**Background**
Firing ranges need a human target that moves like a person instead of running on rails. We want a mobile target carrier robot: an unmanned ground vehicle that carries a dressed, life-size head and torso over open ground, senses hits, and lowers and raises its target. An operator drives it by radio or sends it along waypoints. Between courses the same vehicle carries other range equipment.

**Goals**
- At least 13 km/h on level grass.
- 150 kg payload on the deck, also up a 25% slope.
- Turn round, target raised, in a lane 2 m wide.
- Crown of the raised target 1.6 to 2.0 m above ground.
- Target down or up within 1.5 s.
- An eight-hour range day on one battery, driving a quarter of the time without payload. The battery is changed in the field.
- Stop within 4 m from full speed on the level, on command, on contact at either end, or when the radio link is lost.
- Recoverable by rope with a dead battery.

**Constraints**
- At most 1.6 m long with the target raised, and 0.9 m wide, for trailer and gates. Ground clearance at least 120 mm.
- Mass 150 kg, target included.
- Rain and mud: IP55 for the electrical equipment.
- Loads: 400 N down on an outer corner of either end, a 2,000 N knock there, and a 200 N push on the target's chest.
- Stop functions to IEC 60204-1.
- No ballistic rating is asked, but stray hits will happen. What stands highest must come off as a unit for repair.
- 40 a year. Works cost below EUR 25,000 each, with at most EUR 8,000 of tooling in all.
- The maker is a small special-vehicle builder with its own metalworking and assembly shop. Regional subcontractors cast, forge, mould, extrude, cut gears, coat and build electronics, and catalogue suppliers deliver the rest.

---

**Turning in a two-metre lane**

The lane decides the running gear. With steered front wheels, a 540 mm wheelbase and 30 degrees of lock, the outer front corner sweeps a circle of about 3.3 m. Skid steering turns on the spot, and the bumper corners, 720 mm ahead and 382 mm out, sweep 1.63 m. Tracks would do this too, but they cost mass that I don't have. I take four driven wheels on 480 mm tyres, with a 540 mm wheelbase and a 614 mm track. Keeping the wheelbase shorter than the track limits the scrub.

I size the drive for 316 kg: 150 kg of payload and 166 kg of robot, my present estimate. On 25% the slope pulls 750 N and grass drags about 240 N, so each wheel needs 990 x 0.24 / 4 = 59 N m. Turning on the spot is worse. At 775 N a wheel and a grip of 0.6, it takes 0.24 x (0.6 x 775 x 270/307 + 60) = 113 N m.

A 1.35 kW, 48 V brushless motor gives 3.2 N m rated and 6 N m peak. Through 24:1 at 90% that is 69 and 130 N m. At 4,000 rpm the wheel turns at 167 rpm, which is 15 km/h. One larger motor a side with chains would save two gearmotors, but it needs tensioners, and one broken chain disables a side.

The motors can't lie in line with the axles. Each is 172 mm long with brake and encoder, and two take 344 of the 388 mm inside the hull before any gearing. Right-angle reducers let them lie lengthwise above the floor.

The reducer should carry torque only. Each axle runs in two 6206 bearings, 52 mm apart, in a turned 6061 housing. In a laden turn the ground pushes 775 N up and 465 N sideways. The outer bearing then sees about 3.7 kN, and the 42CrMo4 axle about 115 MPa of bending at its keyed 25 mm seat. The reducer is piloted in this housing, and the housing's spigot passes through the hull with 0.3 mm of play, so welding distortion can't misalign the drive. A 12 mm doubler between two bulkheads takes the housing's screws.

**A light hull that opens at the right places**

The hull is 4 mm 5052 sheet, laser-cut, bent and TIG welded. In 3 mm steel, its roughly 2 m² of skin, bulkheads and deck would weigh 26 kg more. A cast or moulded shell would use up the tooling money by itself. The same limit makes the axle housings turned pieces.

The deck is a hat section, bolted through a foam gasket to angle rails outside the hull, so its eight M6 bolts need no holes into the sealed space. With 1,470 N spread over the whole deck, which is 410 mm wide, bending is 75 N m on 2,060 mm³, or 37 MPa. Aluminium beside a weld yields at about 65 MPa.

A battery loaded from above would mean lifting deck and turret at every change. Instead the 48 V, 40 Ah pack slides out at the rear on acetal guides, above the motors, and plugs itself into a blind-mate socket. A quarter-turn catch stops the 21 kg pack about 380 mm out, where a sunk grip over its middle comes free. The electronics sit above it on a tray with rubber mounts.

The foam bumper and its rail spread a knock on the end over about 40 mm, so it acts 197 mm outside the arm's edge: 2,000 x 0.197 = 394 N m. A folded channel alone can't take that, so two 5 x 60 mm ribs back it. Together with the channel they have 10,700 mm³, which gives 37 MPa; the bare channel beyond the ribs sees 45 MPa. The 400 N downward load leaves 19 MPa at the root of the 40 x 3 mm arms when it acts on the carrier's end. On the outer edge of the foam bumper it makes 36 MPa there, and it twists the carrier too.

**Dropping the target**

Lowered, the target pulls hardest on its axis. The helmet gives 12 N m, jacket and shell about 20, and the steel cradle 4: 36 N m in all. A linear actuator would need a slot in the turret's roof and an exposed rod. I use a shaft with 25 mm seats right across the turret, turned by a bought hollow-shaft gearmotor: 200 W at 3,000 rpm through 120:1, giving 65 N m and 150 degrees a second. The chest push acts 510 mm above the axis, so it makes 102 N m; the motor's spring brake holds 120 N m at the shaft. Rubber stops at both ends of the 90 degrees rest on welded steel bars.

Turret and cradle are S235. They stand high, and steel takes splinters better than aluminium of the same thickness, but none of this is armour. With the front cowl off, six screws and one plug release the turret. The mannequin is rotationally moulded HDPE with a 4 mm wall, because such a mould is cheap at 40 a year. A piezo sensor in its foot reports hits.

**Power, cables and stopping**

The main feed runs from the battery through a 200 A fuse, a key isolator and a contactor to two dual controllers. Motor cables rise in ways cut into the sides of the battery tray. The hit sensor's lead hangs in a loop round the tilt axis, 330 mm long, of which the lowered target uses 300.

Stop button, both safety bumpers and the radio's stop contacts feed one safety relay. It starts a controlled stop at 3.8 m/s², and after 1.5 s it removes torque and closes the wheel brakes, one diagonal pair of them up to 1.5 s later if the robot still moves. Closing them at once would be simpler, but at a grip of 0.6 the wheels slow the robot at 5.9 m/s², and I estimate that the nose lifts at 5.2 when it brakes in reverse with the target just lowered on the move.

**Order of assembly**

The hull is welded and coated first. Bumpers, most panel fittings and axle cartridges go on from outside, and the gearmotors are lowered in onto their axles. Battery tray, electronics and battery follow, and the base is tried out before the deck closes it. Then come turret, target and wheels.

**Verdicts**

- Speed: met by calculation, 15 km/h.
- Payload and slope: met by calculation for a load spread over the deck, 59 N m needed against 69 rated.
- Lane: met, 1.63 m with the target raised.
- Crown height: met, about 1.8 m.
- Tilt time: to be tested. 90 degrees take 0.6 s at full speed, plus ramps.
- Range day: 1,920 Wh at an estimated mean of 200 W gives 9.6 h; to be tested. The rear drawer meets the field change.
- Stopping: about 2.7 m from 15 km/h by calculation, which leaves 1.3 m, or 0.3 s, for noticing a contact or a lost link, so the modem's time-out must be shorter; to be tested, as are the stop functions, laid out as stop category 1 of IEC 60204-1.
- Recovery: met in layout, with four tow eyes and a 24 V socket that releases the brakes.
- Size: met, 1.44 m long and 0.78 m wide.
- Clearance: met, 139 mm under the drain.
- Mass: missed. Frame 113, wheels 34 and target 19 kg make 166 kg, 11% over. The 22 kg of steel plate in turret and cradle must become aluminium, with thicker bars at the stops: about 14 kg less, but weaker against splinters, and the more flexible cradle must be recalculated for the chest push. The last 2 kg have to be found elsewhere.
- IP55: to be tested on the hull. The turret only sheds rain, so I put sealed units in it.
- Loads: chest push met by calculation, with 102 N m against the 120 N m tilt brake and 8 MPa in the mannequin's HDPE, which yields at about 25. For the 400 N on the foam's outer edge, the stress from twisting the carrier by 400 x 0.12 = 48 N m is still to be calculated, and the open channel boxed in if it yields; then this load is to be tested. So is the knock: it makes 45 MPa in the bumper carriers by calculation, and I estimate up to 50 MPa in the arms beside the ribs.
- Removable top: met, with six screws and one plug once the front cowl is off.
- Cost: not costed; quotes must show that both limits are kept, EUR 25,000 each and EUR 8,000 of tooling, before the series. Sheet work, turned housings, bought drives and the simple mannequin mould serve it.

Some weak spots remain. A failed supply closes the brakes in motion, and all four at once can pitch the unladen robot. So the brake module has a 0.3 F buffer that holds one diagonal pair open 1.5 s longer. The other pair slows the robot at only 5.9 / 2 = 3 m/s², which ends 15 km/h in 1.4 s on the level; any swerve has to be tested. Down a 25% slope only 3 - 2.4 = 0.6 m/s² is left, so there the computer keeps the speed to 0.6 x 1.4 = 0.8 m/s, or 3 km/h. That holds unladen. With 150 kg aboard, the pair's 2 x 96 N m give 800 N, or 2.5 m/s², hardly more than the slope takes, so lower speed limits with payload have to be worked out. The two open brakes draw 1.6 A and take 1.6 x 1.5 / 0.3 = 8 of the buffer's 24 V. It charges within 15 s of a reset, and until then the computer allows only a crawl. The bumpers are 119 mm deep, far less than the stopping distance, so people must stay out of the lane at speed. The computer keeps the robot to a crawl, to be found by test on the foam, until the range officer's key on the radio transmitter releases full speed for a cleared lane. Only the tyres give suspension. The lowered target still stands about 1.3 m high, reaches some 350 mm past the rear bumper, and partly covers the satellite antenna, so waypoint driving with the target down needs a trial before release. Its head would strike before that bumper, and in a turn on the spot it swings 720 + 350 = 1,070 mm out, past the bumper corners. So the computer stops and blocks both reverse travel and such turns unless the tilt's upper end switch reports the target up. With the turret taken off, the operator lifts this block by a setting. The fuses lie under the deck.

**Open points**

The swerve on one diagonal pair of brakes, the crawl on the foam and waypoint driving with the target down must be tested before the robot's release. The carriers' twist and the speed limits with payload must be settled by then too.

The model that follows doesn't have these changes yet:

- The aluminium top, with new sums for its cradle and stops, holds up the series, but not a prototype.
- The last 2 kg hold up the series too.

design.py (build123d, millimetres) builds the pieces and their assembly, and ends with product, the parts list, where each made piece names the folder of its shop programs. Its other words: bodies: what moves as one, the first standing still; joins: how the copies of a body hold; joints: a tree, each at 0 in the pose drawn; holds_by: the pair that keeps a setting, or hand, or load; stops: copies that meet at the end of a range; couples: gears, screws, belts and cables; rolls: how it runs on the floor; cables: drawn only; order: each copy with the way it comes from, and how far; show: about six seconds of the product at work; along: threaded on before the wire is fixed; carries: the load of its use; yearly: how many are made in a year; spec: the ratings, loads, sizes and flows of such a product; drives: what moves each axis; tools: tool points with their payload; unit: two parts of one bought reducer or screw. Part 1 of 4:

FILE: design.py
"""Mobile target carrier: a skid-steered, four-wheel-drive base with a tilting mannequin.

x runs across the robot, its front is toward -y, and the origin lies on the ground between the wheels.
"""

import functools
import math

from build123d import *


# Screw holes
CLEAR = {3: 3.4, 4: 4.5, 5: 5.5, 6: 6.6, 8: 9, 10: 11}
CLINCH_HOLE = {5: 6.4, 6: 8.7}
STANDOFF_HOLE = {3: 4.2, 4: 7.1}

# Hull
HULL_X, HULL_Y, WALL, WALL_BEND = 198, 460, 4, 5  # wall thickness
INSIDE = HULL_X - WALL
BELLY_Z, BELLY_Y, CHIN_Z, HULL_TOP = 148, 397, 248, 550
NOSE_CREASE, NOSE_TOP = 465, 385
TAIL_CREASE, TAIL_TOP = 490, 403
FLOOR_Y, LIP = 340, 35
NOSE_LINE = [(LIP - NOSE_TOP, HULL_TOP), (-NOSE_TOP, HULL_TOP), (-HULL_Y, NOSE_CREASE), (-HULL_Y, CHIN_Z), (-BELLY_Y, BELLY_Z), (-FLOOR_Y, BELLY_Z)]
TAIL_LINE = [(FLOOR_Y, BELLY_Z), (BELLY_Y, BELLY_Z), (HULL_Y, CHIN_Z), (HULL_Y, TAIL_CREASE), (TAIL_TOP, HULL_TOP), (TAIL_TOP - LIP, HULL_TOP)]
VENT_D, VENT_PITCH, VENT_Z, VENT_ROWS = 4, 8, 265, (38, 38, 22)
BAFFLE_Z, BAFFLE_W, BAFFLE_T, BAFFLE_LEAN = VENT_Z - VENT_D / 2, 48, 3, 45  # a gutter that is welded all round and empties through the lowest holes
BULKHEAD_Y, END_BULKHEAD_Y, BULKHEAD_T, BULKHEAD_TAB, NOTCH_X, NOTCH_Z = 159, 352, 4, 42, 135, 190  # one on each side of each axle
RAIL, RAIL_T, RAIL_L, RAIL_Y, RAIL_PITCH, RAIL_BOLT_X, GUSSET = 30, 4, 780, 12, 190, 219, 25  # the rails lie under the whole length of the deck's gasket
RAIL_BOLTS = [(k - 1.5) * RAIL_PITCH for k in range(4)]
BREATHER_Y, BREATHER_Z = -379, 487
FITTING_DROP, LARGE_HOLE, SMALL_HOLE = 30, 22.3, 16.3  # 22.3 is the panel hole of IEC 60947-5-1
WASHER_T, WASHER_GAP = 1.2, 1  # sealing washers, free and squeezed
STOP_X, ISOLATOR_X, CHARGE_X, ANTENNA_X = 0, -112, -165, 141
TAIL_DROP, MAST_X, RELEASE_X = 42, -140, 120
MAST_D, MAST_WALL, MAST_L, MAST_CAP = 40, 2, 305, (50, 10)  # lifts the GNSS antenna above the turret's roof and keeps it under the lowered target
GLAND_Z, FRONT_GLAND_X = 364, 155
REAR_GLAND_X = 176
NOSE_SCREWS = [(s * x, z) for x, z in ((104, 426), (91, 402)) for s in (1, -1)]

# Deck
GASKET_T, GASKET_GAP, GASKET_SPACER, GASKET_HOLE = 6, 4, (6.4, 10), 9.6  # closed-cell foam, squeezed by a third down to its spacers
DECK_X, DECK_FLANGE_X, DECK_FRONT, DECK_REAR, DECK_TOP, DECK_T, DECK_BEND = 205, 230, -376, 396, 585, 4, 4
DECK_Z = HULL_TOP + GASKET_GAP
DECK_SOCKET = (70, 150)

# Bumpers
BUMPER_Z, BUMPER_L, BUMPER_H, BUMPER_Y = 305, 764, 54, 720
CARRIER_Y, CARRIER_H, CARRIER_FLANGE, CARRIER_T, CARRIER_BEND = 598, 68, 22, 3, 4
BUMPER_SCREWS, BUMPER_LEAD_X, BUMPER_CAP = (-355, -260, 260, 355), 200, (84, 46, 2)
RIB_T, RIB_X, RIB_DEPTH, RIB_TIP, DRIVER_HOLE = 5, 345, 60, 12, 14  # two ribs back each carrier against a knock on its end
EYE, EYE_HOLE, EYE_X, EYE_Y = (76, 40, 10), 18, 100, 507  # one on each arm, to tow, lift and lash the robot
ARM_X, ARM, ARM_WALL, ARM_FOOT, ARM_SCREW_X = 145, 40, 3, (92, 56, 10), 32
BACKING, BACKING_EDGE = (2 * INSIDE, 48, 12), 13  # takes the arms' screws and leads a bumper's load into the hull's sides
FILTER_H = BUMPER_Z - BACKING_EDGE - BAFFLE_Z  # the vent's filter is wedged between the baffle and the backing
ARM_L = CARRIER_Y - HULL_Y - ARM_FOOT[2]

# Wheels. Along the axle, sizes count outward from the hull's side.
AXLE_Y, TYRE_D, TYRE_W, WHEEL_AT = 270, 480, 165, 109
AXLE_Z = TYRE_D / 2
TREAD_PITCHES, TREAD_SKEW, GROOVE_W = 44, 32, 5
RIM_SEAT, RIM_LIP, RIM_HALF, RIM_T, RIM_DISC = 127, 136, 71, 3, 4  # 10 inch bead seat
VALVE_ANGLES = (22, 50, 140, 250)
# A doubler spans from bulkhead to bulkhead, so that a laden turn on the spot leaves less than 40 MPa in the hull's sides and bulkheads
DOUBLER_IN, DOUBLER_OUT, DOUBLER_T, DOUBLER_BORE = AXLE_Y - BULKHEAD_Y - BULKHEAD_T, AXLE_Y - END_BULKHEAD_Y, 12, 120
DOUBLER_EDGE = [(DOUBLER_IN, 55), (12, 82, 60), (-24, 82, 60), (DOUBLER_OUT, 60)]
# The reducer sits on the bearing housing, whose spigot passes through the hull with play: no welded face lines up the drive
HOUSING_PCD, REDUCER_PCD, PILOT_D, PILOT_DEPTH, PILOT_PLAY = 138, 100, 80, 4, 0.04
HOUSING_FLANGE_D, HOUSING_FLANGE_T, HOUSING_D, HOUSING_END, SPIGOT_L, SPIGOT_D = 156, 10, 76, 76, WALL + DOUBLER_T + 1, DOUBLER_BORE - 0.3
O_RING_AT, O_RING_W, O_RING_ROOT = -10.5, 4.15, 115.2
BEARING_BORE, BEARING_D, BEARING_W, INNER_AT, OUTER_AT = 30, 62, 16, -3, 49  # 6206
K6, N7 = 0.01, -0.02  # the middle of these ISO 286 fits; aluminium housings take N7
JOURNAL_D, BEARING_SEAT = BEARING_BORE + K6, BEARING_D + N7
CIRCLIP_D, CIRCLIP_W, CIRCLIP_T = 65, 2.15, 2  # DIN 472 62 x 2
SEAL_D, SEAL_W, BOSS_D = 55, 7, 40
SPACER_L, INNER_SPACER, OUTER_SPACER = OUTER_AT - INNER_AT - BEARING_W, (30.2, 36), (55, 61.8)
COLLAR_D, COLLAR_W, SEAT_D, AXLE_START, AXLE_END = 36, 6, 24.97, -60, 132
AXLE_THREAD, AXLE_PITCH, RELIEF_D, RELIEF_W = 20, 1.5, 17.6, 3
KEY_W, KEY_H, KEY_L, KEYSEAT, KEYWAY_TO = 8, 7, 32, 4, 15.8  # DIN 6885 on a 25 mm shaft
AXLE_KEYS = (-38, 84)
HUB_START, HUB_FACE, HUB_END = OUTER_AT + BEARING_W, 92, 103
HUB_D, HUB_T, HUB_BORE, HUB_PILOT, STUD_PCD, HUB_WINDOW, HUB_WINDOW_PCD = 128, 10, 25, 50, 110, 25, 90
REDUCER_FACE, REDUCER_CUBE, MOTOR_AT, MOTOR_FACE, MOTOR_PCD, RATIO = -SPIGOT_L, 84, -118, 62, 90, 24
MOTOR_L, BRAKE_L, ENCODER_L, MOTOR_PLUG = 120, 30, 22, 52
MOTOR_PLUGS = (15 - MOTOR_L, -MOTOR_L - BRAKE_L / 2, -MOTOR_L - BRAKE_L - ENCODER_L / 2)

TRAY_Z, TRAY_T, TRAY_X, TRAY_FRONT, TRAY_REAR, WAY_X, WAY_Y = 344, 6, 180, -220, 448, 143, 150
TRAY_TOP, PLATE_T = TRAY_Z + TRAY_T, 4
PILLAR_X, PILLAR_Y, PILLAR_H, MOUNT_H = 165, 185, 100, 15
GUIDE, GUIDE_T, GUIDE_L, GUIDE_Y, GUIDE_PITCH, GUIDE_HOLE, GUIDE_SINK = 25, 5, 616, 140, 260, 15, 11.2
GUIDE_MITRE, GUIDE_BEVEL = 55, 45  # the slanted ends are ramps that lift the pack off the sill and centre it
GUIDE_LIP = 3.5  # runs in a groove of the battery's case and holds it down
GUIDE_LINE = [(0, 0), (GUIDE, 0), (GUIDE, GUIDE_T), (GUIDE_T, GUIDE_T), (GUIDE_T, GUIDE - GUIDE_T), (GUIDE_T + GUIDE_LIP, GUIDE - GUIDE_T), (GUIDE_T + GUIDE_LIP, GUIDE), (0, GUIDE)]
BATTERY_X, BATTERY_H, BATTERY_L, SOCKET_Y, SOCKET_L, SOCKET_SCREW_X = 125, 100, 632, -190, 40, 65
PACK_LEAD_IN, PACK_GRIP = (5, 14), (120, 90, 40)  # its tapered nose, and a sunk grip over its centre of mass
PACK_PLUG, SOCKET_PLAY = (96, 20, 22), 0.6
POLE_X, POLE_Z, POLE_D, POLE_L = 18, 25, 10, 43
PIN_X, CHARGE_PIN_D, DATA_PIN_D, PIN_COLLAR = 38, 4, 2, 2
CHARGE_PINS, DATA_PINS = [(-PIN_X, z) for z in (-4, 4)], [(PIN_X + x, z) for x in (-3, 3) for z in (-3, 3)]
CATCH_X, CATCH_Z, CATCH_CAM, CATCH_AT = -172, 432, (53, 20, 6), -8.5  # a quarter-turn latch beside the hatch
REBATE_L, REBATE_DEPTH = 400, 7  # its cam lies in this rebate of the pack, and stops the drawer 380 out
BATTERY_Z, GUIDE_X = TRAY_TOP + GUIDE_T, BATTERY_X + 0.5 + GUIDE_T
HATCH_Z, HATCH, HATCH_OPENING, HATCH_T = BATTERY_Z + BATTERY_H / 2, (310, 126), (258, 106), 4
HATCH_Y, HANDLE_X = HULL_Y + GASKET_GAP, 84
HAND = (120, 48)  # the opening of the handle
HATCH_SCREWS = [(x, z) for x in (-143, 143) for z in (-45, 0, 45)]
PACK_SCREWS = [(x, z) for x in (-105, 105) for z in (-32, 32)]
SHELF_Z, SHELF_FRONT, SHELF_REAR = TRAY_TOP + PILLAR_H + MOUNT_H, -290, 290
POWER_PLATE, POWER_Z, POWER_Y = (240, 94), 390, WALL + 10 - HULL_Y
FUSE_X, CONTACTOR_X, GEAR_Z, FUSE_EARS, CONTACTOR_EARS = -55, 55, 370, 46, 36
BRANCH_X, BRANCH_Z, BRANCH_EARS, BRANCH_POLE = (25, -50), 416, 30, 14  # the fuses of the logic feed and of the charge lead

# Turret
BASE_X, BASE_FRONT, BASE_REAR, BASE_T = 178, -365, 383, 4
BASE_TOP = DECK_TOP + BASE_T
BASE_WINDOWS = ((292, -55, 322), (226, -162, 0), (292, -285, -190))  # width, front and rear
BASE_SCREWS = [(s * x, y) for x, y in ((164, -352), (164, 370), (128, -85)) for s in (1, -1)]
TURRET_X, TURRET_FRONT, TURRET_REAR, TURRET_TOP, TURRET_T, TURRET_BEND = 157, -57, 103, 822, 4, 4
COWL_T, COWL_BEND, COWL_LAP, COWL_TAB = 2.5, 3, 8, 42
COWL_X = TURRET_X - TURRET_T
FRONT_COWL_X = COWL_X - 0.5  # it slides in between the coated walls, and its screws draw its springy tabs against them
FRONT_SLOPE, REAR_SLOPE = ((-300, 603), (-60, 818)), ((331, 593), (104, 812))
COWL_SCREWS, COWL_TAB_TOP = ((-28, 611), (-28, 705)), 722
COWL_SEAL_L, COWL_SEAL = 284, [(0, 0), (12, 0), (12, 23), (2, 14), (0, 14)]
TILT_Y, TILT_Z, LEAN = 45, 774, 8
BUFFER, BUFFER_Y, BUFFER_SCREW_X = (100, 30, 20), -34, 35
DROP_PAD_L, DROP_PAD, DROP_PAD_AT = 200, [(-14, 0), (14, 0), (0, 14)], 28.5  # a ledge for the rear edge of the lowered cradle
STOP_BAR = (290, 28, 10)  # one under each stop; 140 N m on the target gives 100 MPa in it
TILT_SHAFT_D, TILT_BAR_D, TILT_BAR_FROM, TILT_HALF, TILT_KEY_L, GEAR_KEY_L = 25, 28, -40, 212.5, 20, 56
TILT_BEARING_D, TILT_BEARING_W, TILT_SHOULDER, TILT_BORE = 47, 12, 3, 41  # 6005
TILT_JOURNAL, TILT_SEAT, TILT_SLIP = TILT_SHAFT_D + K6, TILT_BEARING_D + N7, TILT_SHAFT_D + 0.04
TILT_HOUSING_D, TILT_HOUSING_T, TILT_PCD, TILT_HOLE, TILT_SPIGOT = 80, 23, 66, 50, (49.5, 3)
SLEEVE_D, SLEEVE_BORE, SLEEVE_L = 32, 25.1, 14.5  # ends 1.5 short of the cradle's hub
GEAR_X, GEAR_D, GEAR_W, GEAR_NECK, GEAR_DIP, TILT_RATIO = -85, 84, 76, (64, 104), 30, 120  # two planetary stages in the neck, a 2:1 bevel stage in the drum
TILT_MOTOR_D, TILT_MOTOR_L, TILT_BRAKE_L = 60, 92, 28
FLAG_X, FLAG_R, SENSOR_X, SENSOR_T = 120, 40, 90, 3
FLAG_W, FLAG_T, FLAG_TIP, SENSOR_GAP = 20, 15, 50, 1.5  # a mild steel face of 20 x 20 or more; the switches are sure of it at 3.2
SENSOR_FACE = FLAG_X - FLAG_T / 2 - SENSOR_GAP
TURRET_GLAND = (70, 680)

# Cradle, from the tilt axis: y rearward along its plate, z square to it
CRADLE_X, CRADLE_TOP, CRADLE_T, CRADLE_BEND, CRADLE_FRONT, CRADLE_REAR = 218, 85, 5, 5, -331, -17
CHEEK = [(62, 31), (62, -44), (-116, -44)]
CHEEK_SCREWS = [(y, z) for y in (-52, 52) for z in (-22, 22)]
CRADLE_HUB = (122, 62, 25)  # keyed and slit; it slides along the shaft up to its cheek, and is then clamped
CRADLE_HUB_R, SLIT_W, SLIT_TO, CLAMP_Y = 4, 6, 45, -24
HUB_X, BEARING_X = CRADLE_X - CRADLE_T - CRADLE_HUB[2], TURRET_X + TILT_SHOULDER
FOOT_Y, FOOT_X, FOOT_DEPTH, FOOT_END_R, FOOT_H = -228, 170, 100, 80, 30
FOOT_SCREWS, FOOT_HOLE, FOOT_WINDOW = [(x, y) for x in (-60, 60) for y in (-60, 60)], 16.5, (170, 70, 20)
PIEZO, PIEZO_X, PIEZO_Y, LEAD_HOLE = (38, 36, 16), 96, -66, (-65, 15, 10)
RIVET_NUT_D, RIVET_FLANGE = 11, 1.5
SPREADER_X, SPREADER_Y, SPREADER_T, HAND_HOLE = 112, (32, 50, 78), 5, 50  # two plates inside the mannequin lead the rivet nuts' pull out to its wall: 200 N on the chest give 8 MPa in the plastic
FOOT_SLEEVE = (9, 16, FOOT_H - RIVET_FLANGE)  # the screws clamp through these, not through the plastic
CLIP_X, CLIP_Y, CLIP_REACH, LOOP_X = -150, -54, 9, -172

# Target. Rows: height over the foot, left and right edge, front, back, fullness, depth of the widest line
TORSO_WALL, PARTING = 4, -10
TORSO = [(h, -w, w, front, back, n, PARTING) for h, w, front, back, n in (
    (-4, 160, -94, 92, 2.3), (45, 162, -100, 96, 2.3), (200, 162, -130, 108, 2.3), (330, 163, -138, 112, 2.3), (450, 174, -134, 112, 2.3), (532, 182, -123, 103, 2.2), (584, 164, -108, 88, 2.1),
    (624, 114, -93, 71, 2), (664, 70, -84, 62, 2), (695, 63, -86, 60, 2), (730, 70, -106, 68, 2.1), (775, 77, -111, 82, 2.2), (825, 79, -109, 87, 2.2), (912, 78, -106, 86, 2.1))]
TORSO_ENDS = dict(start=(24, "flat"), end=(80, "dome"), pitch=16)
JACKET = [(h, -w, w, front, back, n, PARTING) for h, w, front, back, n in (
    (-30, 182, -180, 152, 2.4), (90, 184, -180, 146, 2.4), (200, 180, -172, 134, 2.4), (330, 174, -156, 124, 2.4), (450, 185, -146, 122, 2.4), (537, 194, -133, 113, 2.3),
    (599, 187, -118, 98, 2.2), (635, 140, -105, 83, 2), (662, 80, -94, 76, 2), (700, 69, -95, 72, 2))]
SKIRT = [(h, -w, w, front, back, 2.4, PARTING) for h, w, front, back in ((-45, 178, -176, 149), (90, 180, -176, 142), (200, 175, -167, 129), (300, 130, -100, 80))]
HEM = ((-220, 40), (220, -32))
SLEEVE = [(h, x0, x1, front, back, 2.1, (front + back) / 2) for h, x0, x1, front, back in (
    (165, 168, 212, -15, 75), (230, 186, 243, -5, 105), (320, 198, 264, 0, 125), (410, 194, 272, -10, 125), (490, 168, 260, -35, 105), (555, 140, 234, -56, 80), (623, 128, 222, -58, 72))]
POCKETS, FLAPS, PLACKET = ((62, 160, 330, 470), (50, 146, 50, 190)), ((58, 164, 445, 495), (46, 150, 168, 215)), 34
BUTTONS = (70, 177, 280, 385, 520, 610)
ZIPS, SLEEVE_POCKET = ((43, 51, 335, 495), (157, 164, 45, 195)), (0, 76, 445, 540)
HELMET = [(h, -w, w, front, back, 2.1, PARTING) for h, w, front, back in ((740, 98, -126, 112), (790, 103, -131, 114), (818, 104, -130, 113), (948, 104, -128, 112))]
HELMET_ENDS, HELMET_WALL = dict(end=(122, "dome"), pitch=16), 9
BRIM, BRIM_BAND = [(-150, 842), (-62, 834), (5, 788), (130, 782)], (3, 11)
STRAP_ANCHOR = (81, -26, 832)

# Bought electronics: case (width, length, height), ears along "x" or "y", and plugs {name: (x, y, z, way)}, all
UP, DOWN, AHEAD, BACK, RIGHT, LEFT = (0, 0, 1), (0, 0, -1), (0, -1, 0), (0, 1, 0), (1, 0, 0), (-1, 0, 0)
PLUG_L = 10
UNITS = {
    "Motor controller": ((110, 160, 34), "y", {**{f"{kind} {end}": (55, s * y, 20, RIGHT) for kind, y in (("power", 62), ("encoder", 30)) for end, s in (("a", -1), ("b", 1))},
                                               "plus": (-38, 0, 34, UP), "minus": (-20, 0, 34, UP), "can a": (6, -14, 34, UP), "can b": (6, 14, 34, UP), "24 V": (34, 0, 34, UP),
                                               "torque off": (46, -22, 34, UP), "hold": (24, -26, 34, UP)}),
    "Distribution block": ((76, 56, 30), "y", {"minus": (-22, -28, 16, AHEAD), "logic": (0, -28, 16, AHEAD), "plus": (22, -28, 16, AHEAD), "minus l": (-27, 14, 30, UP), "plus l": (-9, 14, 30, UP),
                                               "plus r": (9, 14, 30, UP), "minus r": (27, 14, 30, UP), "out 24": (-20, -14, 30, UP), "out 12": (20, -14, 30, UP)}),
    "Safety relay": ((56, 70, 36), "y", {"stop": (14, -35, 25, AHEAD), "coil": (2, -35, 11, AHEAD), "front l": (-18, -22, 36, UP), "front r": (18, -22, 36, UP), "24 V": (-18, 0, 36, UP),
                                         "rear l": (-18, 22, 36, UP), "rear r": (18, 22, 36, UP), "status": (0, 22, 36, UP), "turret": (18, 0, 36, UP), "radio": (0, -22, 36, UP),
                                         "torque off r": (0, 0, 36, UP), "torque off l": (-2, 35, 26, BACK), "brakes": (-18, 35, 12, BACK)}),
    "Brake module": ((90, 44, 24), "x", {"front right": (-33, -11, 24, UP), "rear right": (-33, 11, 24, UP), "front left": (33, -11, 24, UP), "rear left": (33, 11, 24, UP),
                                         "feed": (-32, -22, 12, AHEAD), "hold": (-11, -11, 24, UP), "release": (11, 11, 24, UP)}),
    "Converter 24 V": ((84, 70, 32), "y", {"in": (26, -20, 32, UP), "out": (-26, 10, 32, UP)}),
    "Fuse block": ((56, 64, 24), "y", {"in": (-18, -22, 24, UP), "relay": (18, -22, 24, UP), "logic r": (-18, -2, 24, UP), "turret": (0, -2, 24, UP), "logic l": (18, -2, 24, UP), "hit board": (18, 20, 24, UP)}),
    "Converter 12 V": ((50, 50, 26), "x", {"in": (0, -12, 26, UP), "out": (0, 12, 26, UP), "radio": (16, -12, 26, UP)}),
    "Radio modem": ((60, 70, 28), "y", {"aerial": (10, -35, 16, AHEAD), "data": (0, 20, 28, UP), "12 V": (20, 0, 28, UP), "stop": (-18, -18, 28, UP)}),
    "Computer": ((150, 110, 40), "y", {"can": (-40, -40, 40, UP), "status": (0, -40, 40, UP), "12 V": (30, -40, 40, UP), "radio": (58, -40, 40, UP), "turret": (75, 0, 22, RIGHT), "gnss": (-25, 55, 22, BACK),
                                       "battery": (75, -30, 12, RIGHT), "hit": (58, 0, 40, UP)}),
    "Tilt driver": ((90, 60, 28), "x", {"in": (-34, 30, 14, BACK), "motor": (-12, 30, 14, BACK), "up": (12, 30, 14, BACK), "down": (34, 30, 14, BACK), "resistor": (34, -30, 14, AHEAD)}),
    "Braking resistor": ((50, 30, 16), "x", {"in": (0, -15, 9, AHEAD)}),
}
SHELF_UNITS = [("Motor controller", 72, 0, 0), ("Motor controller", -72, 0, 180), ("Distribution block", 45, -245, 0), ("Safety relay", -34, -238, 0), ("Converter 24 V", -118, -238, 0),
               ("Converter 12 V", 105, -150, 0), ("Radio modem", 125, -238, 0), ("Computer", -65, 190, 0), ("Brake module", -20, -130, 0), ("Fuse block", -110, -142, 0)]
SHELF_WINDOWS = [(72, 0, 80, 130), (-72, 0, 80, 130), (-65, 190, 110, 80), (80, 215, 50, 100)]
BOARD, BOARD_HOLES, BOARD_AT, BOARD_LIFT, BOARD_PLUG_X = (80, 50, 1.6), (72, 42), (80, 195), 12, 16  # the hit board stands on the electronics tray, in the sealed hull
DRIVER_AT, RESISTOR_AT, POST_L = (-60, -178), (60, -178), 10
TURRET_UNITS = [("Tilt driver", *DRIVER_AT), ("Braking resistor", *RESISTOR_AT)]


# Helpers

def on_circle(diameter, count, start=0):
    return [(diameter / 2 * math.cos(a), diameter / 2 * math.sin(a)) for a in (math.radians(start + 360 * k / count) for k in range(count))]


def folded(plane, line, t, r):
    """The section of a sheet t thick that lies to the left of line, bent with the inside radius r."""
    points = [Vector(p) for p in line]
    ways = [(b - a).normalized() for a, b in zip(points, points[1:])]
    lefts = [Vector(-w.Y, w.X) for w in ways]
    other = [p + (m + n) * t / (1 + m.dot(n)) for p, m, n in zip(points, [lefts[0], *lefts], [*lefts, lefts[-1]])]
    with BuildSketch(plane) as s:
        with BuildLine():
            Polyline(*points, *other[::-1], close=True)
        make_face()
        for k in range(1, len(points) - 1):
            left = ways[k - 1].cross(ways[k]).Z > 0
            fillet(s.vertices().sort_by_distance(points[k])[0], r + t * left)
            fillet(s.vertices().sort_by_distance(other[k])[0], r + t * (not left))
    return s.sketch


def outline(plane, points, radius=0):
    """A polygon; a third number at a point is that corner's radius."""
    with BuildSketch(plane) as s:
        with BuildLine():
            Polyline(*[p[:2] for p in points], close=True)
        make_face()
        for p in points:
            if r := p[2] if len(p) > 2 else radius:
                fillet(s.vertices().sort_by_distance(p[:2])[0], r)
    return s.sketch


def circles(plane, *sets):
    """Circles on a plane: each set is (diameter, centres)."""
    with BuildSketch(plane) as s:
        for diameter, centres in sets:
            with Locations(*centres):
                Circle(diameter / 2)
    return s.sketch


def turned(points):
    """Half the section of a round piece about z, from (diameter, z) points."""
    return outline(Plane.XZ, [(d / 2, *rest) for d, *rest in points])


def ring(bore, outside, z0, z1, edge=0):
    """The section of a ring, as points for turned(); edge is its chamfer."""
    if not edge:
        return [(bore, z0), (outside, z0), (outside, z1), (bore, z1)]
    e = 2 * edge
    return [(bore, z0 + edge), (bore + e, z0), (outside - e, z0), (outside, z0 + edge), (outside, z1 - edge), (outside - e, z1), (bore + e, z1), (bore, z1 - edge)]


def facing(at, way, x_dir=None):
    """The place of a piece whose z axis points along way."""
    return Location(Plane(at, x_dir=x_dir or (UP if abs(Vector(way).X) > 0.9 else RIGHT), z_dir=way))


def slope(low, high, drop):
    """A plane on a sloping panel, drop below its upper edge; its z axis points outward."""
    (y0, z0), (y1, z1) = low, high
    up = Vector(0, y1 - y0, z1 - z0).normalized()
    x_dir = Vector(RIGHT if y1 > y0 else LEFT)
    return Plane(Vector(0, y1, z1) - up * drop, x_dir=x_dir, z_dir=x_dir.cross(up))


def section(h, x0, x1, y0, y1, n, mid):
    """Points round an outline at height h: x0 to x1 wide at depth mid, from y0 to y1. n: 2 an ellipse, 3 full."""
    points = []
    for c, s in on_circle(2, 24):
        full = (abs(c) ** n + abs(s) ** n) ** (-1 / n)
        points.append(Vector((x0 + x1) / 2 + (x1 - x0) / 2 * full * c, mid + (y1 - mid if s > 0 else mid - y0) * full * s, h))
    return points


def rounded(row, depth, how):
    """Rows that close an end over depth: a "dome", or "flat" with an edge of that radius."""
    h, x0, x1, y0, y1, n, mid = row
    x, out = (x0 + x1) / 2, []
    for f in (0.12, 0.2, 0.3, 0.4, 0.5, 0.6, 0.7, 0.8, 0.87, 0.93, 0.97, 0.99, 1):
        k, edge = (f, 0) if how == "dome" else (1, abs(depth) * (1 - f))
        out.append((h + depth * (math.sqrt(1 - 0.12 ** 2) - math.sqrt(1 - f * f)), x + (x0 - x) * k + edge, x + (x1 - x) * k - edge, mid + (y0 - mid) * k + edge, mid + (y1 - mid) * k - edge, n, mid))
    return out


def even(rows, pitch):
    """Rows at even steps, on curves that pass through the given ones and never overshoot them."""
    steps = [math.hypot(b[0] - a[0], max(abs(v - u) for u, v in zip(a[1:5], b[1:5]))) for a, b in zip(rows, rows[1:])]
    rates = [[(v - u) / h for u, v in zip(a, b)] for a, b, h in zip(rows, rows[1:], steps)]
    slopes = [rates[0], *([2 * p * q / (p + q) if p * q > 0 else 0 for p, q in zip(a, b)] for a, b in zip(rates, rates[1:])), rates[-1]]
    out, count = [], max(round(sum(steps) / pitch), 8)
    for i in range(count):
        s, k = i * sum(steps) / (count - 1), 0
        while k < len(steps) - 1 and s > steps[k]:
            s, k = s - steps[k], k + 1
        t, h = s / steps[k], steps[k]
        out.append([(1 + 2 * t) * (1 - t) ** 2 * a + t * (1 - t) ** 2 * h * p + t * t * (3 - 2 * t) * b + t * t * (t - 1) * h * q for a, b, p, q in zip(rows[k], rows[k + 1], slopes[k], slopes[k + 1])])
    return out


def body(rows, wall=0, start=None, end=None, pitch=30):
    """A smooth, upright solid through rows; with wall, what lies so far inside it. start, end: (depth, "dome" or "flat") closes that end."""
    if start:
        rows = rounded(rows[0], *start) + rows[1:]
    if end:
        rows = rows[:-1] + rounded(rows[-1], -end[0], end[1])[::-1]
    rings = [section(*row) for row in even(rows, pitch)]
    last = len(rings) - 1

    def inward(i, k):
        normal = (rings[i][(k + 1) % 24] - rings[i][k - 1]).cross(rings[min(i + 1, last)][k] - rings[max(i - 1, 0)][k]).normalized()
        if 0 < i < last:
            return -normal * wall
        cap = Vector(UP if i else DOWN)
        if end if i else start:
            return -(normal + cap) * wall / (1 + normal.dot(cap))
        return cap - Vector(normal.X, normal.Y) * wall / (1 - normal.Z ** 2)

    points = [[p + inward(i, k) for k, p in enumerate(loop)] for i, loop in enumerate(rings)] if wall else rings
    return Solid.make_loft([Wire([Edge.make_spline(loop, periodic=True, parameters=list(range(25)))]) for loop in points])


def ears(name):
    """The screw holes of a bought electronic unit."""
    (w, l, _), along, _ = UNITS[name]
    if along == "x":
        return [(s * (w / 2 + 6), 0) for s in (-1, 1)]
    return [(x, s * (l / 2 + 6)) for s in (-1, 1) for x in ((-w / 3, w / 3) if w > 100 else (s * 11,))]


NOSE_SLOPE = slope((-HULL_Y, NOSE_CREASE), (-NOSE_TOP, HULL_TOP), FITTING_DROP)
TAIL_SLOPE = slope((HULL_Y, TAIL_CREASE), (TAIL_TOP, HULL_TOP), TAIL_DROP)
TAIL_PITCH = math.degrees(math.atan2(HULL_TOP - TAIL_CREASE, HULL_Y - TAIL_TOP))
HOUSING_HOLES, REDUCER_HOLES, MOTOR_HOLES = on_circle(HOUSING_PCD, 6, 30), on_circle(REDUCER_PCD, 4, 45), on_circle(MOTOR_PCD, 4, 45)
STUD_HOLES, HUB_WINDOWS, TILT_HOLES = on_circle(STUD_PCD, 4, 45), on_circle(HUB_WINDOW_PCD, 4), on_circle(TILT_PCD, 4, 45)
ARM_HOLES = [(s * ARM_X + t * ARM_SCREW_X, BUMPER_Z) for s in (1, -1) for t in (1, -1)]
PILLARS = [(s * PILLAR_X, e * PILLAR_Y) for e in (-1, 1) for s in (1, -1)]
TRAY_BOLTS = [(s * PILLAR_X, END_BULKHEAD_Y + BULKHEAD_T - (PILLAR_Y - BULKHEAD_Y)) for s in (1, -1)]
GUIDE_SCREWS = [(s * (GUIDE_X - GUIDE_HOLE), GUIDE_Y + k * GUIDE_PITCH) for s in (1, -1) for k in (-1, 0, 1)]
SOCKET_SCREWS = [(s * SOCKET_SCREW_X, SOCKET_Y) for s in (1, -1)]
DECK_BOLTS = [(s * RAIL_BOLT_X, RAIL_Y + y) for s in (1, -1) for y in RAIL_BOLTS]
UNIT_SCREWS = [(x + u * (-1 if turn else 1), y + v * (-1 if turn else 1)) for name, x, y, turn in SHELF_UNITS for u, v in ears(name)]
GEAR_SCREWS = [(x + s * e, GEAR_Z) for x, e in ((FUSE_X, FUSE_EARS), (CONTACTOR_X, CONTACTOR_EARS)) for s in (-1, 1)] + [(x + s * BRANCH_EARS, BRANCH_Z) for x in BRANCH_X for s in (-1, 1)]
DRIVER_SCREWS = [(x + u, y + v) for name, x, y in TURRET_UNITS for u, v in ears(name)]
BOARD_SCREWS = [(BOARD_AT[0] + s * BOARD_HOLES[0] / 2, BOARD_AT[1] + e * BOARD_HOLES[1] / 2) for s in (-1, 1) for e in (-1, 1)]
SENSORS = [(TILT_Y + y, TILT_Z + z) for y, z in on_circle(2 * FLAG_R, 4, LEAN)[:1:-1]]


# Hull: one weldment, with its origin on the ground under its middle

def make_hull_side():
    with BuildPart() as p:
        extrude(outline(Plane.YZ, NOSE_LINE[1:-1] + TAIL_LINE[1:-1], WALL + WALL_BEND), WALL, dir=RIGHT)
        axles = [(e * AXLE_Y, AXLE_Z) for e in (-1, 1)]
        screws = [(y + u, z + v) for y, z in axles for u, v in HOUSING_HOLES]
        extrude(circles(Plane.YZ, (DOUBLER_BORE + 1.5, axles), (CLEAR[8], screws), (SMALL_HOLE, [(BREATHER_Y, BREATHER_Z)])), WALL, mode=Mode.SUBTRACT)
    return p.part


def make_hull_floor():
    with BuildPart() as p:
        with BuildSketch():
            Rectangle(2 * INSIDE, 2 * FLOOR_Y)
            Circle(SMALL_HOLE / 2, mode=Mode.SUBTRACT)  # for the drain
        extrude(amount=WALL)
    return p.part


def make_hull_nose():
    with BuildPart() as p:
        extrude(folded(Plane.YZ, NOSE_LINE, WALL, WALL_BEND), INSIDE, both=True)
        vents = [((k - (count - 1) / 2) * VENT_PITCH, VENT_Z + row * VENT_PITCH) for row, count in enumerate(VENT_ROWS) for k in range(count)]
        glands = [(s * FRONT_GLAND_X, GLAND_Z) for s in (1, -1)]
        extrude(circles(Plane.XZ.offset(HULL_Y), (VENT_D, vents), (SMALL_HOLE, glands), (CLEAR[8], ARM_HOLES), (CLEAR[4], NOSE_SCREWS)), -WALL, mode=Mode.SUBTRACT)
        extrude(circles(NOSE_SLOPE, (LARGE_HOLE, [(x, 0) for x in (STOP_X, ISOLATOR_X, CHARGE_X)]), (SMALL_HOLE, [(ANTENNA_X, 0)])), -WALL, mode=Mode.SUBTRACT)
    return p.part


def make_hull_tail():
    with BuildPart() as p:
        extrude(folded(Plane.YZ, TAIL_LINE, WALL, WALL_BEND), INSIDE, both=True)
        back = Plane.XZ.offset(-HULL_Y)
        with BuildSketch(back):
            with Locations((0, HATCH_Z)):
                RectangleRounded(*HATCH_OPENING, 8)
        extrude(amount=WALL, mode=Mode.SUBTRACT)
        glands = [(s * REAR_GLAND_X, GLAND_Z) for s in (1, -1)]
        extrude(circles(back, (SMALL_HOLE, [*glands, (CATCH_X, CATCH_Z)]), (CLEAR[8], ARM_HOLES), (CLINCH_HOLE[5], [(x, HATCH_Z + z) for x, z in HATCH_SCREWS])), WALL, mode=Mode.SUBTRACT)
        extrude(circles(TAIL_SLOPE, (LARGE_HOLE, [(-MAST_X, 0), (-RELEASE_X, 0)])), -WALL, mode=Mode.SUBTRACT)
    return p.part


def make_antenna_mast():
    """Its origin lies where its axis meets the tail's slope, which falls toward +x."""
    with BuildPart() as p:
        revolve(turned(ring(MAST_D - 2 * MAST_WALL, MAST_D, -MAST_D, MAST_L)), Axis.Z)
        split(bisect_by=Plane.XY.rotated((0, TAIL_PITCH, 0)), keep=Keep.TOP)
    return p.part


def make_mast_cap():
    with BuildPart() as p:
        with BuildSketch():
            Circle(MAST_CAP[0] / 2)
            Circle(8, mode=Mode.SUBTRACT)  # M16 x 1.5
        extrude(amount=MAST_CAP[1])
    return p.part


def make_axle_doubler():
    with BuildPart() as p:
        extrude(outline(Plane.XY, DOUBLER_EDGE + [(x, -y, *r) for x, y, *r in DOUBLER_EDGE[::-1]]), DOUBLER_T, dir=UP)
        extrude(circles(Plane.XY, (DOUBLER_BORE, [(0, 0)]), (8, HOUSING_HOLES)), DOUBLER_T, mode=Mode.SUBTRACT)
        chamfer([e for e in p.edges().filter_by(GeomType.CIRCLE).group_by(Axis.Z)[-1] if e.is_closed and e.radius > 8], 1)
    return p.part


def make_bulkhead():
    floor, corner = BELLY_Z + WALL, 10
    with BuildPart() as p:
        extrude(folded(Plane.YZ, [(BULKHEAD_TAB, TRAY_Z), (0, TRAY_Z), (0, floor)], BULKHEAD_T, WALL_BEND), INSIDE, both=True)
        notch = [(-NOTCH_X, TRAY_Z + 1), (-NOTCH_X, NOTCH_Z, 20), (NOTCH_X, NOTCH_Z, 20), (NOTCH_X, TRAY_Z + 1)]
        extrude(outline(Plane.XZ, notch), BULKHEAD_TAB, both=True, mode=Mode.SUBTRACT)
        for s in (1, -1):  # room for the hull's seams, and a way for water to the drain
            extrude(outline(Plane.XZ, [(s * INSIDE, floor), (s * INSIDE, floor + corner), (s * (INSIDE - corner), floor)]), BULKHEAD_T, both=True, mode=Mode.SUBTRACT)
        extrude(circles(Plane.XY.offset(TRAY_Z), (CLINCH_HOLE[6], [(s * PILLAR_X, PILLAR_Y - BULKHEAD_Y) for s in (1, -1)])), -BULKHEAD_T, mode=Mode.SUBTRACT)
    return p.part


def make_vent_baffle():
    with BuildPart() as p:
        with BuildSketch():
            Rectangle(2 * INSIDE, BAFFLE_W, align=(Align.CENTER, Align.MIN))
        extrude(amount=-BAFFLE_T)
    return p.part


def make_vent_filter():
    with BuildPart() as p:
        extrude(outline(Plane.YZ, [(0, 0), (FILTER_H * math.tan(math.radians(BAFFLE_LEAN)), FILTER_H), (0, FILTER_H)]), INSIDE, both=True)
    return p.part


def make_side_rail():
    with BuildPart() as p:
        extrude(outline(Plane.XZ, [(0, 0), (RAIL, 0), (RAIL, -RAIL_T), (RAIL_T, -RAIL_T), (RAIL_T, -RAIL), (0, -RAIL)]), RAIL_L / 2, both=True)
        extrude(circles(Plane.XY, (CLEAR[6], [(RAIL_BOLT_X - HULL_X, y) for y in RAIL_BOLTS])), -RAIL_T, mode=Mode.SUBTRACT)
    return p.part


def make_rail_gusset():
    with BuildPart() as p:
        extrude(outline(Plane.XZ, [(3, 0), (GUSSET, 0), (GUSSET, -3), (3, -GUSSET), (0, -GUSSET), (0, -3)]), RAIL_T / 2, both=True)
    return p.part


def make_deck_gasket():
    with BuildPart() as p:
        with BuildSketch():
            with Locations((0, (DECK_FRONT + DECK_REAR) / 2)):
                RectangleRounded(2 * (HULL_X + RAIL), DECK_REAR - DECK_FRONT + 4, 3)
                RectangleRounded(2 * INSIDE, DECK_REAR - DECK_FRONT - 50, 10, mode=Mode.SUBTRACT)
            with Locations(*DECK_BOLTS):
                Circle(GASKET_HOLE / 2, mode=Mode.SUBTRACT)
        extrude(amount=GASKET_T)
    return p.part


DECK_HALF = [(DECK_FLANGE_X, DECK_Z + DECK_T), (DECK_X, DECK_Z + DECK_T), (DECK_X, DECK_TOP)]


def make_deck():
    with BuildPart() as p:
        hat = DECK_HALF + [(-x, z) for x, z in DECK_HALF[::-1]]
        extrude(folded(Plane.XZ.offset(-DECK_FRONT - DECK_T), hat, DECK_T, DECK_BEND), DECK_REAR - DECK_FRONT - 2 * DECK_T, dir=BACK)
        extrude(circles(Plane.XY.offset(DECK_Z), (CLEAR[6], DECK_BOLTS)), DECK_T, mode=Mode.SUBTRACT)
        extrude(circles(Plane.XY.offset(DECK_TOP), (CLINCH_HOLE[6], BASE_SCREWS), (LARGE_HOLE, [DECK_SOCKET])), -DECK_T, mode=Mode.SUBTRACT)
    return p.part


def make_deck_end():
    """It caps the deck's whole section, and is welded to it all along."""
    half = [(DECK_FLANGE_X, DECK_Z), *[(*point, r) for point, r in zip(DECK_HALF, (0, DECK_BEND, DECK_BEND + DECK_T))]]
    with BuildPart() as p:
        extrude(outline(Plane.XZ, half + [(-x, *rest) for x, *rest in half[::-1]]), DECK_T, dir=AHEAD)
    return p.part


# Bumpers, drawn toward +y

def make_bumper_carrier():
    with BuildPart() as p:
        half = CARRIER_H / 2
        extrude(folded(Plane.YZ, [(CARRIER_FLANGE, half), (0, half), (0, -half), (CARRIER_FLANGE, -half)], CARRIER_T, CARRIER_BEND), BUMPER_L / 2, both=True)
        ways = [(s * x, 0) for s in (1, -1) for x in (BUMPER_LEAD_X, ARM_X)]  # for the leads, and to vent the arms
        extrude(circles(Plane.XZ, (CLEAR[6], [(x, 0) for x in BUMPER_SCREWS]), (10, ways), (DRIVER_HOLE, [(x, 0) for x, _ in ARM_HOLES])), -CARRIER_T, mode=Mode.SUBTRACT)
    return p.part


def make_bumper_rib():
    half = [(RIB_X, 0), (RIB_X, -RIB_TIP, 3), (ARM_X + ARM, -RIB_DEPTH, 40)]
    with BuildPart() as p:
        extrude(outline(Plane.XY, half + [(-x, *rest) for x, *rest in half[::-1]]), RIB_T / 2, both=True)
    return p.part


def make_tow_eye():
    """Its origin is the middle of its hole."""
    length, width, t = EYE
    with BuildPart() as p:
        with BuildSketch():
            Circle(width / 2)
            Rectangle(length - width / 2, width, align=(Align.MIN, Align.CENTER))
            Circle(EYE_HOLE / 2, mode=Mode.SUBTRACT)
        extrude(amount=t)
    return p.part


def make_bumper_arm():
    with BuildPart() as p:
        with BuildSketch():
            RectangleRounded(ARM, ARM, ARM_WALL + 1)
            RectangleRounded(ARM - 2 * ARM_WALL, ARM - 2 * ARM_WALL, 1, mode=Mode.SUBTRACT)
        extrude(amount=ARM_L)
    return p.part


def make_arm_foot():
    with BuildPart() as p:
        with BuildSketch():
            RectangleRounded(*ARM_FOOT[:2], 6)
            with GridLocations(2 * ARM_SCREW_X, 0, 2, 1):
                Circle(CLEAR[8] / 2, mode=Mode.SUBTRACT)
        extrude(amount=ARM_FOOT[2])
    return p.part


def make_arm_backing():
    with BuildPart() as p:
        with BuildSketch():
            with Locations((0, BACKING[1] / 2 - BACKING_EDGE)):
                Rectangle(*BACKING[:2])
            with Locations(*[(x, 0) for x, _ in ARM_HOLES]):
                Circle(4, mode=Mode.SUBTRACT)
        extrude(amount=BACKING[2])
    return p.part


def make_safety_bumper():
    depth = BUMPER_Y - CARRIER_Y - CARRIER_T
    with BuildPart() as p:
        extrude(outline(Plane.YZ, [(0, -BUMPER_H / 2), (depth, -BUMPER_H / 2, 8), (depth, BUMPER_H / 2, 8), (0, BUMPER_H / 2)]), BUMPER_L / 2 - BUMPER_CAP[2], both=True)
        with BuildSketch(Plane.YZ):  # the caps that close its ends
            with Locations((BUMPER_CAP[0] / 2 + 6, 0)):
                RectangleRounded(*BUMPER_CAP[:2], 6)
        extrude(amount=BUMPER_L / 2, both=True)
        extrude(circles(Plane.XZ, (6, [(x, 0) for x in BUMPER_SCREWS])), -14, mode=Mode.SUBTRACT)
        extrude(circles(Plane.XZ, (8, [(s * BUMPER_LEAD_X, 0) for s in (1, -1)])), 8)
    return p.part


# Axle cartridges, about z, with the hull's side at z = 0

HOUSING_OUTSIDE = [(HOUSING_D - 2, HOUSING_END), (HOUSING_D, HOUSING_END - 1), (HOUSING_D, HOUSING_FLANGE_T, 3), (HOUSING_FLANGE_D - 2, HOUSING_FLANGE_T), (HOUSING_FLANGE_D, HOUSING_FLANGE_T - 1)]
HOUSING_SPIGOT = [(SPIGOT_D - 2, -SPIGOT_L), (SPIGOT_D, 1 - SPIGOT_L), (SPIGOT_D, 0), (HOUSING_FLANGE_D - 1, 0), (HOUSING_FLANGE_D, 0.5)]
HOUSING_BORE = [(PILOT_D + 1, -SPIGOT_L), (PILOT_D, 0.5 - SPIGOT_L), (PILOT_D, PILOT_DEPTH - SPIGOT_L), (BEARING_SEAT + 2, PILOT_DEPTH - SPIGOT_L), (BEARING_SEAT, PILOT_DEPTH + 1 - SPIGOT_L),
                (BEARING_SEAT, HUB_START), (SEAL_D, HUB_START), (SEAL_D, HOUSING_END - 0.5), (SEAL_D + 1, HOUSING_END)]
AXLE_DRIVE = [(SEAT_D - 2, AXLE_START), (SEAT_D, AXLE_START + 1), (SEAT_D, INNER_AT - COLLAR_W), (COLLAR_D - 1, INNER_AT - COLLAR_W), (COLLAR_D, INNER_AT - COLLAR_W + 0.5)]
AXLE_STUB = [(AXLE_THREAD - 3, AXLE_END), (AXLE_THREAD, AXLE_END - 1.5), (AXLE_THREAD, HUB_END - 1), (SEAT_D - 2, HUB_END - 1), (SEAT_D, HUB_END - 2), (SEAT_D, HUB_START - 1),
             (JOURNAL_D - 1, HUB_START - 1), (JOURNAL_D, HUB_START - 2), (JOURNAL_D, INNER_AT), (COLLAR_D, INNER_AT)]
HUB_BACK = [(BOSS_D - 1.5, HUB_START), (BOSS_D, HUB_START + 2), (BOSS_D, HUB_FACE - HUB_T, 3), (HUB_D - 2, HUB_FACE - HUB_T), (HUB_D, HUB_FACE - HUB_T + 1)]
HUB_FRONT = [(HUB_PILOT - 2, HUB_END), (HUB_PILOT, HUB_END - 1), (HUB_PILOT, HUB_FACE), (HUB_D - 2, HUB_FACE), (HUB_D, HUB_FACE - 1)]


def make_bearing_housing():
    with BuildPart() as p:
        revolve(turned(HOUSING_OUTSIDE + HOUSING_SPIGOT[::-1] + HOUSING_BORE), Axis.Z)
        revolve(turned(ring(O_RING_ROOT, DOUBLER_BORE, O_RING_AT - O_RING_W / 2, O_RING_AT + O_RING_W / 2)), Axis.Z, mode=Mode.SUBTRACT)
        revolve(turned(ring(SEAL_D, CIRCLIP_D, INNER_AT - CIRCLIP_W, INNER_AT)), Axis.Z, mode=Mode.SUBTRACT)
        extrude(circles(Plane.XY.offset(HOUSING_FLANGE_T), (CLEAR[8], HOUSING_HOLES + REDUCER_HOLES)), -HOUSING_FLANGE_T - SPIGOT_L, mode=Mode.SUBTRACT)
    return p.part


def make_axle():
    with BuildPart() as p:
        revolve(turned([(0, AXLE_START), *AXLE_DRIVE, *AXLE_STUB[::-1], (0, AXLE_END)]), Axis.Z)
        revolve(turned(ring(RELIEF_D, AXLE_THREAD + 1, HUB_END - 1, HUB_END - 1 + RELIEF_W)), Axis.Z, mode=Mode.SUBTRACT)
        with BuildSketch(Plane.YZ.offset(HUB_BORE / 2 - KEYSEAT)):
            with Locations(*[(0, z) for z in AXLE_KEYS]):
                SlotOverall(KEY_L, KEY_W, rotation=90)
        extrude(amount=KEY_H, mode=Mode.SUBTRACT)
    return p.part


def make_inner_spacer():
    with BuildPart() as p:
        revolve(turned(ring(*INNER_SPACER, 0, SPACER_L, 0.3)), Axis.Z)
    return p.part


def make_outer_spacer():
    with BuildPart() as p:
        revolve(turned(ring(*OUTER_SPACER, 0, SPACER_L, 0.3)), Axis.Z)
    return p.part


def keyway(z):
    """The keyway of a 25 mm bore, toward +x."""
    return outline(Plane.XY.offset(z), [(0, -KEY_W / 2), (KEYWAY_TO, -KEY_W / 2), (KEYWAY_TO, KEY_W / 2), (0, KEY_W / 2)])


def make_wheel_hub():
    with BuildPart() as p:
        bore = [(HUB_BORE + 1, HUB_END), (HUB_BORE, HUB_END - 0.5), (HUB_BORE, HUB_START + 0.5), (HUB_BORE + 1, HUB_START)]
        revolve(turned(HUB_BACK + HUB_FRONT[::-1] + bore), Axis.Z)
        extrude(keyway(HUB_START), HUB_END - HUB_START, dir=UP, mode=Mode.SUBTRACT)
        extrude(circles(Plane.XY.offset(HUB_FACE), (10, STUD_HOLES), (HUB_WINDOW, HUB_WINDOWS)), -HUB_T, mode=Mode.SUBTRACT)
    return p.part

# Bought wheels, about z, with their middle at z = 0

RIM_LINE = [(RIM_LIP, RIM_HALF), (RIM_LIP, RIM_HALF - 5), (RIM_SEAT, RIM_HALF - 7), (RIM_SEAT, 46), (118, 38), (117, 22), (107, 14), (106, -26), (RIM_SEAT, -46), (RIM_SEAT, 7 - RIM_HALF), (RIM_LIP, 5 - RIM_HALF), (RIM_LIP, -RIM_HALF)]
VALVE_SEAT = Plane((112, 0, 18), x_dir=BACK, z_dir=(-0.7, 0, 0.7))


def make_rim():
    disc = HUB_FACE - WHEEL_AT
    with BuildPart() as p:
        inside = [(RIM_LIP - 6, -RIM_HALF, 2), (RIM_SEAT - RIM_T, 5 - RIM_HALF, 4), (RIM_SEAT - RIM_T, -47, 5), (103, -27, 5), (103, disc), (HUB_PILOT / 2 + 1, disc), (HUB_PILOT / 2 + 0.1, disc + 1), (HUB_PILOT / 2 + 0.1, disc + RIM_DISC),
                  (80, disc + RIM_DISC, 20), (103, -2, 10), (104, 15.5, 6), (114, 23.5, 6), (115, 39.5, 6), (RIM_SEAT - RIM_T, 47.5, 6), (RIM_SEAT - RIM_T, RIM_HALF - 5, 4), (RIM_LIP - 6, RIM_HALF, 2)]
        revolve(outline(Plane.XZ, [(*RIM_LINE[0], 2), *RIM_LINE[1:-1], (*RIM_LINE[-1], 2), *inside]), Axis.Z)
        extrude(circles(Plane.XY.offset(disc), (CLEAR[10], STUD_HOLES)), RIM_DISC, mode=Mode.SUBTRACT)
        extrude(circles(VALVE_SEAT, (11.3, [(0, 0)])), 8, both=True, mode=Mode.SUBTRACT)
    return p.part


def make_tyre():
    r, w, bead = TYRE_D / 2, TYRE_W / 2, RIM_HALF - 7
    with BuildPart() as p:
        with BuildSketch(Plane.XZ) as s:
            with BuildLine():
                Polyline((RIM_SEAT + 12, bead - 12), (RIM_SEAT, bead - 12), (RIM_SEAT, bead), (RIM_LIP, bead + 2), (RIM_LIP + 1, RIM_HALF))
                ThreePointArc((RIM_LIP + 1, RIM_HALF), (r - 60, w), (r - 30, w - 6))
                ThreePointArc((r - 30, w - 6), (r - 15, w - 16), (r - 7, w - 33))
                ThreePointArc((r - 7, w - 33), (r - 1.7, 25), (r, 0))
                Line((r, 0), (r - 14, 0))
                ThreePointArc((r - 14, 0), (r - 19, 42), (r - 35, w - 14))
                ThreePointArc((r - 35, w - 14), (r - 65, w - 7), (RIM_SEAT + 12, bead - 12))
            make_face()
            mirror(about=Plane.XZ)
            with Locations((r, 0), (r - 2, 30), (r - 2, -30), (r - 9, 57), (r - 9, -57)):
                Rectangle(12, GROOVE_W, mode=Mode.SUBTRACT)
        revolve(axis=Axis.Z)
        grooves = []
        for side in (1, -1):  # slanted grooves make the blocks; the two halves are staggered
            skew = math.radians(TREAD_SKEW)
            plane = Plane((0, 0, 0), x_dir=RIGHT, z_dir=(0, -side * math.cos(skew), side * side * math.sin(skew)))
            line = [(r - 5, 0), (r - 8, 34), (r - 15, 62), (r - 27, 80), (r - 42, 97), (r + 5, 97), (r + 5, 0)]
            cutter = extrude(outline(plane, line), GROOVE_W / 2, both=True, mode=Mode.PRIVATE)
            grooves += [Rot(0, 0, (k + side / 4) * 360 / TREAD_PITCHES) * cutter for k in range(TREAD_PITCHES)]
        add(grooves, mode=Mode.SUBTRACT)
    return p.part


def make_valve():
    with BuildPart() as p:
        revolve(turned([(0, -4), (11.3, -4), (11.3, 8), (7, 16), (7, 26), (9.5, 26), (9.5, 38, 2), (0, 38)]), Axis.Z)
    return p.part


# Bought gearmotors. The reducer lies in the axle's frame with its input along +x; the motor's shaft points along +z.

INPUT = Plane((MOTOR_FACE, 0, MOTOR_AT), x_dir=UP, z_dir=LEFT)
OUTPUT_LINE = [(40, REDUCER_FACE + 3), (40, -66), (72, -66), (72, -74), (30, -74), (30, -140), (60, -140), (60, -148), (0, -148)]
PINION_LINE = [(34, 5), (34, 38), (20, 46), (0, 46)]


def make_reducer():
    with BuildPart() as p:
        neck, pilot = MOTOR_AT + REDUCER_CUBE / 2, PILOT_D - PILOT_PLAY
        revolve(turned([(0, REDUCER_FACE + 3), (pilot - 1, REDUCER_FACE + 3), (pilot, REDUCER_FACE + 2.5), (pilot, REDUCER_FACE), (118, REDUCER_FACE), (118, REDUCER_FACE - 18), (90, REDUCER_FACE - 18), (90, neck), (0, neck)]), Axis.Z)
        with BuildSketch(Plane.XY.offset(MOTOR_AT)):
            RectangleRounded(REDUCER_CUBE, REDUCER_CUBE, 6)
        extrude(amount=REDUCER_CUBE / 2, both=True)
        with BuildSketch(INPUT):
            RectangleRounded(80, 80, 6)
        extrude(amount=MOTOR_FACE - REDUCER_CUBE / 2 + 6)
        revolve(turned([(0, REDUCER_FACE + 4), (40.1, REDUCER_FACE + 4), (40.1, -65.9), (73, -65.9), (73, -74.1), (30.1, -74.1), (30.1, -139), (61, -139), (61, -149), (0, -149)]), Axis.Z, mode=Mode.SUBTRACT)
        extrude(circles(INPUT, (70, [(0, 0)])), 4, mode=Mode.SUBTRACT)
        extrude(circles(INPUT, (34.1, [(0, 0)])), 50, mode=Mode.SUBTRACT)
        extrude(circles(INPUT, (6, MOTOR_HOLES)), 16, mode=Mode.SUBTRACT)
        extrude(circles(Plane.XY.offset(REDUCER_FACE), (8, REDUCER_HOLES)), -18, mode=Mode.SUBTRACT)
    return p.part


def make_reducer_output():
    with BuildPart() as p:
        revolve(turned([*OUTPUT_LINE, (0, AXLE_START - 2), (HUB_BORE, AXLE_START - 2), (HUB_BORE, REDUCER_FACE + 2), (HUB_BORE + 2, REDUCER_FACE + 3)]), Axis.Z)
        extrude(keyway(AXLE_START), -AXLE_START, dir=UP, mode=Mode.SUBTRACT)
    return p.part


def make_reducer_input():
    with BuildPart() as p:
        revolve(turned([*PINION_LINE, (0, 36), (19, 36), (19, 5)]), Axis.Z)
        extrude(outline(Plane.XY, [(0, -3), (12.3, -3), (12.3, 3), (0, 3)]), 36, dir=UP, mode=Mode.SUBTRACT)
    return p.part


def plug_on_motor(z, d):
    return circles(Plane.YZ.offset(25), (d, [(0, z)]))


def make_wheel_motor():
    with BuildPart() as p:
        with BuildSketch():
            RectangleRounded(80, 80, 6)
        extrude(amount=-8)
        revolve(turned([(0, 3), (69.96, 3), (69.96, 0), (76, 0), (76, -MOTOR_L), (0, -MOTOR_L)]), Axis.Z)
        extrude(plug_on_motor(MOTOR_PLUGS[0], 20), MOTOR_PLUG - 25)
        revolve(turned([(0, 4), (20.1, 4), (20.1, -13.9), (45, -13.9), (45, 13.9 - MOTOR_L), (12.1, 13.9 - MOTOR_L), (12.1, -MOTOR_L), (0, -MOTOR_L)]), Axis.Z, mode=Mode.SUBTRACT)
        extrude(circles(Plane.XY, (CLEAR[6], MOTOR_HOLES)), -8, mode=Mode.SUBTRACT)
    return p.part


def make_wheel_rotor():
    tail = -MOTOR_L - BRAKE_L - ENCODER_L + 6
    with BuildPart() as p:
        revolve(turned([(0, 35), (18, 35), (19, 34.5), (19, 4), (20, 4), (20, -14), (44, -14), (44, 14 - MOTOR_L), (12, 14 - MOTOR_L), (12, tail), (0, tail)]), Axis.Z)
        with BuildSketch(Plane.YZ.offset(6)):
            with Locations((0, 20)):
                SlotOverall(25, 6, rotation=90)
        extrude(amount=6)
    return p.part


def make_wheel_brake():
    with BuildPart() as p:
        revolve(turned(ring(12.4, 74, -MOTOR_L - BRAKE_L, -MOTOR_L, 1)), Axis.Z)
        extrude(plug_on_motor(MOTOR_PLUGS[1], 12), MOTOR_PLUG - 25)
    return p.part


def make_wheel_encoder():
    start = -MOTOR_L - BRAKE_L
    with BuildPart() as p:
        revolve(turned([(12.4, start), (58, start), (58, start - ENCODER_L, 3), (0, start - ENCODER_L), (0, start - ENCODER_L + 4), (12.4, start - ENCODER_L + 4)]), Axis.Z)
        extrude(plug_on_motor(MOTOR_PLUGS[2], 12), MOTOR_PLUG - 25)
    return p.part


# Battery drawer, trays and power plate

def tray_outline(front, rear, ear=None):
    """A tray with a cable way along each side; ear is the y of a third pair of ears."""
    right = [(TRAY_X, front, 6), (TRAY_X, -WAY_Y, 6), (WAY_X, -WAY_Y, 10), (WAY_X, WAY_Y, 10), (TRAY_X, WAY_Y, 6), (TRAY_X, WAY_Y + 60, 6), (WAY_X, WAY_Y + 97, 20)]
    if ear:
        right += [(WAY_X, ear - 18, 10), (TRAY_X, ear - 18, 6), (TRAY_X, ear + 16, 6), (WAY_X, ear + 16, 10)]
    right += [(WAY_X, rear, 6)]
    return outline(Plane.XY, right + [(-x, y, r) for x, y, r in right[::-1]])


def make_battery_tray():
    with BuildPart() as p:
        extrude(tray_outline(TRAY_FRONT, TRAY_REAR, TRAY_BOLTS[0][1]), TRAY_T, dir=UP)
        with BuildSketch():
            with Locations((0, -20), (0, 290)):
                RectangleRounded(196, 264, 25)
        extrude(amount=TRAY_T, mode=Mode.SUBTRACT)
        extrude(circles(Plane.XY, (CLEAR[6], PILLARS + TRAY_BOLTS), (5, GUIDE_SCREWS + SOCKET_SCREWS)), TRAY_T, mode=Mode.SUBTRACT)
    return p.part


def make_battery_guide():
    with BuildPart() as p:
        extrude(outline(Plane.XZ, GUIDE_LINE), GUIDE_L / 2, both=True)
        for e in (1, -1):
            split(bisect_by=Plane((0, e * GUIDE_L / 2, 0), z_dir=(math.tan(math.radians(GUIDE_BEVEL)), e, math.tan(math.radians(GUIDE_MITRE)))), keep=Keep.BOTTOM)
        with Locations(*[(GUIDE_HOLE, k * GUIDE_PITCH, GUIDE_T) for k in (-1, 0, 1)]):
            CounterSinkHole(CLEAR[5] / 2, GUIDE_SINK / 2, GUIDE_T, counter_sink_angle=90)
    return p.part
